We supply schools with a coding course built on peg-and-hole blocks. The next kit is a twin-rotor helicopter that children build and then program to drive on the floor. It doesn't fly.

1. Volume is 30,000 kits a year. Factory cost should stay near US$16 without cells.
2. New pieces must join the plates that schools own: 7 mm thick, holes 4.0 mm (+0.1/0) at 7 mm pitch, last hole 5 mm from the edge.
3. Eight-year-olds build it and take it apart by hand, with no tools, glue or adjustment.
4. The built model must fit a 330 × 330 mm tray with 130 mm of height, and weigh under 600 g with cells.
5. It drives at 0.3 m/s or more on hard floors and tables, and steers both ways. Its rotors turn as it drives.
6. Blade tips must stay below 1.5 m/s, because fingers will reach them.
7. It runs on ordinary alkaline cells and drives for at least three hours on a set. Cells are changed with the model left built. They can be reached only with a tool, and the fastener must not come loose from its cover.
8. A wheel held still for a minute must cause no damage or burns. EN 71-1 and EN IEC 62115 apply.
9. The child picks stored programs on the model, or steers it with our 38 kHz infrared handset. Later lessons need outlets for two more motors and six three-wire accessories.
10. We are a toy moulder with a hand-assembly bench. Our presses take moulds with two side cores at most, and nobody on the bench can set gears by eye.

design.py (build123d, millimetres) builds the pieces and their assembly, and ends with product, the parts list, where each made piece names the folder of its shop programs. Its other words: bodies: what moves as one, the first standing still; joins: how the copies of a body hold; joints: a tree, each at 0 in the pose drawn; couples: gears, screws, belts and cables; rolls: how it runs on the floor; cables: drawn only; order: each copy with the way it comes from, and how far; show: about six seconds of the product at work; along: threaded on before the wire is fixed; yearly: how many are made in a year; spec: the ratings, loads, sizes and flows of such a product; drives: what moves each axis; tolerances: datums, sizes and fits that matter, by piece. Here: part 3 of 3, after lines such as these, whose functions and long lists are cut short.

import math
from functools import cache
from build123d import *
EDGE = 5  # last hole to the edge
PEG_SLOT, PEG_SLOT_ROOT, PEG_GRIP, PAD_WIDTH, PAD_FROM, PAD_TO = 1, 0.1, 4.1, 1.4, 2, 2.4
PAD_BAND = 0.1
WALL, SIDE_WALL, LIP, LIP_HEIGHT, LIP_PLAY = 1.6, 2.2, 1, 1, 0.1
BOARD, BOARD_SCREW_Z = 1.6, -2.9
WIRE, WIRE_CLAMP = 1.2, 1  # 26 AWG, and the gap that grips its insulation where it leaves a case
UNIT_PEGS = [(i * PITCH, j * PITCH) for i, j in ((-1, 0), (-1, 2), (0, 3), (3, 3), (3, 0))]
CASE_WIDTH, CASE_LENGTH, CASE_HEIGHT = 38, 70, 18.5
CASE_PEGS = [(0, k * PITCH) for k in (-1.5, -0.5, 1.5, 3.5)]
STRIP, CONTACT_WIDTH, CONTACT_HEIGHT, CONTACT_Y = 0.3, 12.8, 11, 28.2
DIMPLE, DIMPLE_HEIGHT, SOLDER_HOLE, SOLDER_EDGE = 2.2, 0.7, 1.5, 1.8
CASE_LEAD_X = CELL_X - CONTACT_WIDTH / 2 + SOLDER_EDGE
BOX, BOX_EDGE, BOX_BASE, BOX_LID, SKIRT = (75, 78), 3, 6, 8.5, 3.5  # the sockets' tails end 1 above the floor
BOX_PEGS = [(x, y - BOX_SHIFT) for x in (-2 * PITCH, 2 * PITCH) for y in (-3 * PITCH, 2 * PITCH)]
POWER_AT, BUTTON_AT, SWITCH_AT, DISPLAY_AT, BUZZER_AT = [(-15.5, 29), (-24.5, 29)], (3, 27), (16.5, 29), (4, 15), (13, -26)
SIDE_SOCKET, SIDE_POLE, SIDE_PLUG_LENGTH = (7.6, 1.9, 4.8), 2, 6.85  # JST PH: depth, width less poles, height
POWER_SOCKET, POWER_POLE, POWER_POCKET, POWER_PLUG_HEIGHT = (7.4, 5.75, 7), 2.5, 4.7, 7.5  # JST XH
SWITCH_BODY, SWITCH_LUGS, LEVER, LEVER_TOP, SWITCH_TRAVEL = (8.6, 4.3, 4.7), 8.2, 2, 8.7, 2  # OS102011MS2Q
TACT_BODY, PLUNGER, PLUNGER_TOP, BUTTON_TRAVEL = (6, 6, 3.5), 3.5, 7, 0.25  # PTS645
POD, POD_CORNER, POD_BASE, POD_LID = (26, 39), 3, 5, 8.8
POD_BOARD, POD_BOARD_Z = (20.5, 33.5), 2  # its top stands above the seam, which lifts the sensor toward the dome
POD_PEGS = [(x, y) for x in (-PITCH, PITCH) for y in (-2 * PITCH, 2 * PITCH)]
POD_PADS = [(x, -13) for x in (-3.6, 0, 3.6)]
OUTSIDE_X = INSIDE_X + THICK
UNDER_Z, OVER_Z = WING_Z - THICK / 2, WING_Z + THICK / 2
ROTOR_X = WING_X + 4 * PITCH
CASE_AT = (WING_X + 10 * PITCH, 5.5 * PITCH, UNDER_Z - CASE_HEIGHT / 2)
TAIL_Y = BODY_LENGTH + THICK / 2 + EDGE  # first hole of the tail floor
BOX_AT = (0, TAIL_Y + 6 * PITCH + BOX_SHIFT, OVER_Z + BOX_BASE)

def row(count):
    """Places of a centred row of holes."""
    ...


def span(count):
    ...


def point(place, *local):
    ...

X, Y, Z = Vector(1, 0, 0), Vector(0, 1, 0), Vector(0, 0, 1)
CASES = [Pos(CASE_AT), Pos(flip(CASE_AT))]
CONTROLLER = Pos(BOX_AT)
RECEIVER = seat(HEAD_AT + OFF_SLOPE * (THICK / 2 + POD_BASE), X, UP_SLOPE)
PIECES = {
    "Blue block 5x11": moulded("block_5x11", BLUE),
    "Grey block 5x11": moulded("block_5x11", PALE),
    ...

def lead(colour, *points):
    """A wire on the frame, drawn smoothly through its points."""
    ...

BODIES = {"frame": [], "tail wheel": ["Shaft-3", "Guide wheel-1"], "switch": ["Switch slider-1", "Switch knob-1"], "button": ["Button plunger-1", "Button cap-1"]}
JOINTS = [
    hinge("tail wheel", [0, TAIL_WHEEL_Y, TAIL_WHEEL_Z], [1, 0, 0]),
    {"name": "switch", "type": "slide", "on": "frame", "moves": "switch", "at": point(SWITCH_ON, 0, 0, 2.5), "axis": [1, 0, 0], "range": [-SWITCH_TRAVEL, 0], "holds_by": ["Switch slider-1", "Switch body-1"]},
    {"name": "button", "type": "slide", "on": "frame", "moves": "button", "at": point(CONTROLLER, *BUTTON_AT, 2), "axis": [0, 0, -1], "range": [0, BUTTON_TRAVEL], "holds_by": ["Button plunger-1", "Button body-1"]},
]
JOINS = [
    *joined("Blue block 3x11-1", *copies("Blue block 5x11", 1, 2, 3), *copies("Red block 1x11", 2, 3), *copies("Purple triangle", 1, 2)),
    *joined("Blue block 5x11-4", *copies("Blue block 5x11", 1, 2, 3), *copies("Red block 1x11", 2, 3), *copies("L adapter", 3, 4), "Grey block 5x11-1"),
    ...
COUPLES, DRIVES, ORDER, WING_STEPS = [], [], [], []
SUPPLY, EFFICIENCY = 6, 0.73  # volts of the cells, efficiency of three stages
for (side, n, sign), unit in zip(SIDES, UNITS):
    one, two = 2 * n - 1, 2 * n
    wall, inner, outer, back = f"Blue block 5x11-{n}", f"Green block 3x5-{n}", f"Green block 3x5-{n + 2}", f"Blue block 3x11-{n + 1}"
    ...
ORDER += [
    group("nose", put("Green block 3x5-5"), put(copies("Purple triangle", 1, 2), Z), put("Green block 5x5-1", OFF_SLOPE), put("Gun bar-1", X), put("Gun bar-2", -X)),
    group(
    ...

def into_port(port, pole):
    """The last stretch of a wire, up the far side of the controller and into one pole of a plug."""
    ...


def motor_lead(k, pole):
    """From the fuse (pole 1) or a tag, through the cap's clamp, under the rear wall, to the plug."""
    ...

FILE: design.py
def receiver_lead(pole, colour):
    """From under the board, through the clamp in the seam, round the controller to the plug."""
    x, y = POD_PADS[pole + 1]
    behind, end, z = BOX_AT[1] + BOX[1] / 2 + 8 + 1.3 * pole, into_port(4, pole * SIDE_POLE), -WIRE_CLAMP / 2
    return lead(
        colour, point(RECEIVER, x, y, POD_BOARD_Z - BOARD - WIRE / 2), point(RECEIVER, 1.3 * pole, -POD[1] / 2 + SIDE_WALL + 0.5, z), point(RECEIVER, 1.3 * pole, -POD[1] / 2 - 1, z),
        point(RECEIVER, 1.3 * pole, -POD[1] / 2 - 4, z), (1.3 * pole - 4, behind + 4, OVER_Z + 8), (-16, behind, OVER_Z + 4), (-40 - pole / 2, behind - 2, OVER_Z - 4),
        (end[0][0] - 1.3 * pole, end[0][1] + 13, OVER_Z - 8), (end[0][0], end[0][1] + 3, OVER_Z - 4), *end,
    )


def battery_lead(k, pole):
    """From a contact through the clamp in the back of its case, along the wing's trailing edge and under the tail, to the case's own plug. pole: 1 is plus."""
    sign, side, back = 1 - 2 * k, 0.65 * pole, CASE_LENGTH / 2
    behind, high = CASE_AT[1] + back + 8 + sign * side, CASE_AT[2] + WIRE_CLAMP / 2
    x, y, top = POWER_AT[k][0] + pole * POWER_POLE / 2, POWER_AT[k][1], POWER_SOCKET[2] - POWER_POCKET + POWER_PLUG_HEIGHT
    return lead(
        "red" if pole > 0 else "black", point(CASES[k], pole * CASE_LEAD_X, CONTACT_Y, CONTACT_HEIGHT / 2 - SOLDER_EDGE),
        *[point(CASES[k], pole * CASE_LEAD_X - sign * turn, back + out, WIRE_CLAMP / 2 + up) for turn, out, up in ((0, -3.6, 0.8), (0, -WALL, 0), (0, 1.5, 0), (2, 5.5, 0))],
        (sign * (CASE_AT[0] - 11), behind, high), (sign * ROTOR_X, behind, high - 1), (sign * OUTSIDE_X, behind, high), (10 - 43 * k + side, TAIL_Y + 8 + sign * side, high),
        (-20 - 10 * k + side, TAIL_Y + 28, UNDER_Z - 6), (-22 - 6 * k + side, TAIL_Y + 62, UNDER_Z - 5),
        *[point(CONTROLLER, x, *yz) for yz in ((y + 7, -17), (y + 13, -8), (y + 12.5, top - 2), (y + 10.3, top + 3.3), (y + 5.5, top + 5.3), (y + 1.4, top + 3.5), (y, top))],
    )


# Supply: each case holds two AA cells, 3 V, linked by a 1.2 A resettable fuse, and has its own lead and plug. The board puts its two power sockets in series: 6 V.
# Then come a MOSFET against reversed cells, a 1.1 A resettable fuse, and the MOSFET that the slide switch drives.
# Motor rail, 6 V: two TB6612, 1.2 A a bridge and 3.2 A peak. The left motor hangs on motor socket 1, the right one on socket 2; 3 and 4 are spare.
# A motor takes 0.15 A running and 0.64 A stalled. Its own fuse (0.3 A hold, 0.6 A trip, less when warm) lies on its tail, and cuts a stall by current and by heat.
# The board reads each motor's current across 0.1 ohm, and switches off a motor that takes over 0.32 A for 2 s, until a button is pressed afresh; repeated commands don't restart it.
# Logic rail, 3.3 V, 60 mA: ATmega328P, display, buzzer, six ports, and the infrared receiver on its three-wire lead. A diode and 330 uF feed its low-dropout regulator.
# With half-used cells (5 V behind 1.7 ohms) both motors starting pull their rail to 3.5 V, and the logic keeps 3.1 V; the program stops a motor before it reverses it.
# There is no brake, encoder or stop button: the slide switch cuts both rails. All leads are 26 AWG
# Each lead comes with its plug, is soldered on in the open case, and is clamped in the seam as that closes.
CABLES = [
    *[motor_lead(k, pole) for k in (0, 1) for pole in (1, -1)],
    *[receiver_lead(pole, colour) for pole, colour in ((-1, "white"), (0, "black"), (1, "red"))],
    *[battery_lead(k, pole) for k in (0, 1) for pole in (1, -1)],
]


def pad_band(root, way):
    """The band over the pads of one peg; it holds for every peg of the piece."""
    at = Vector(root) + way * (PAD_FROM + PAD_TO) / 2
    return {"features": [{"at": [round(v, 2) for v in at], "d": PEG_GRIP, "size": [0, PAD_BAND]}]}


GAUGED_PEGS = {  # root and direction
    **{f"block_{rows}x{columns}": ((row(columns)[0], span(rows) / 2), Y) for rows, columns in ((5, 11), (3, 11), (1, 11), (5, 5), (3, 5), (1, 5))},
    "gun_bar": ((row(5)[0], span(1) / 2), Y),
    "triangle": ((EDGE, 0), -Y),
    "angle_block": ((0, -EDGE), -Y),
    "adapter_5": ((row(5)[0], 0), -Z),
    "tie_plate": ((row(5)[0], 0), -Z),
    "l_adapter": ((EDGE, 0), Y),
    "motor_cover": (UNIT_PEGS[0], -Z),
    "battery_lid": ((*CASE_PEGS[0], CASE_HEIGHT / 2), Z),
    "controller_base": ((*BOX_PEGS[0], -BOX_BASE), -Z),
    "receiver_base": ((*POD_PEGS[0], -POD_BASE), -Z),
}

product = {
    "name": "Twin-rotor block helicopter",
    "yearly": 30000,
    "pieces": PIECES,
    "bodies": BODIES,
    "joins": JOINS,
    "joints": JOINTS,
    "couples": COUPLES,
    "drives": DRIVES,
    "rolls": {"along": [0, -1, 0], "wheels": [["right wheel", "Tyre-1"], ["left wheel", "Tyre-2"], ["tail wheel", "Guide wheel-1"]]},
    "cables": CABLES,
    "order": ORDER,
    "tolerances": {name: pad_band(*GAUGED_PEGS[piece["folder"]]) for name, piece in PIECES.items() if piece.get("folder") in GAUGED_PEGS},
    "show": [
        {"move": {"switch": -SWITCH_TRAVEL}, "seconds": 0.3},
        {"move": {"switch": 0}, "seconds": 0.3},
        {"move": {"button": BUTTON_TRAVEL}, "seconds": 0.2},
        {"move": {"button": 0}, "seconds": 0.2},
        {"move": {"roll": 250}, "seconds": 2.5},
        {"move": {"roll": 0}, "seconds": 2.5},
    ],
    "spec": {"grams": 500, "volts": SUPPLY},
}
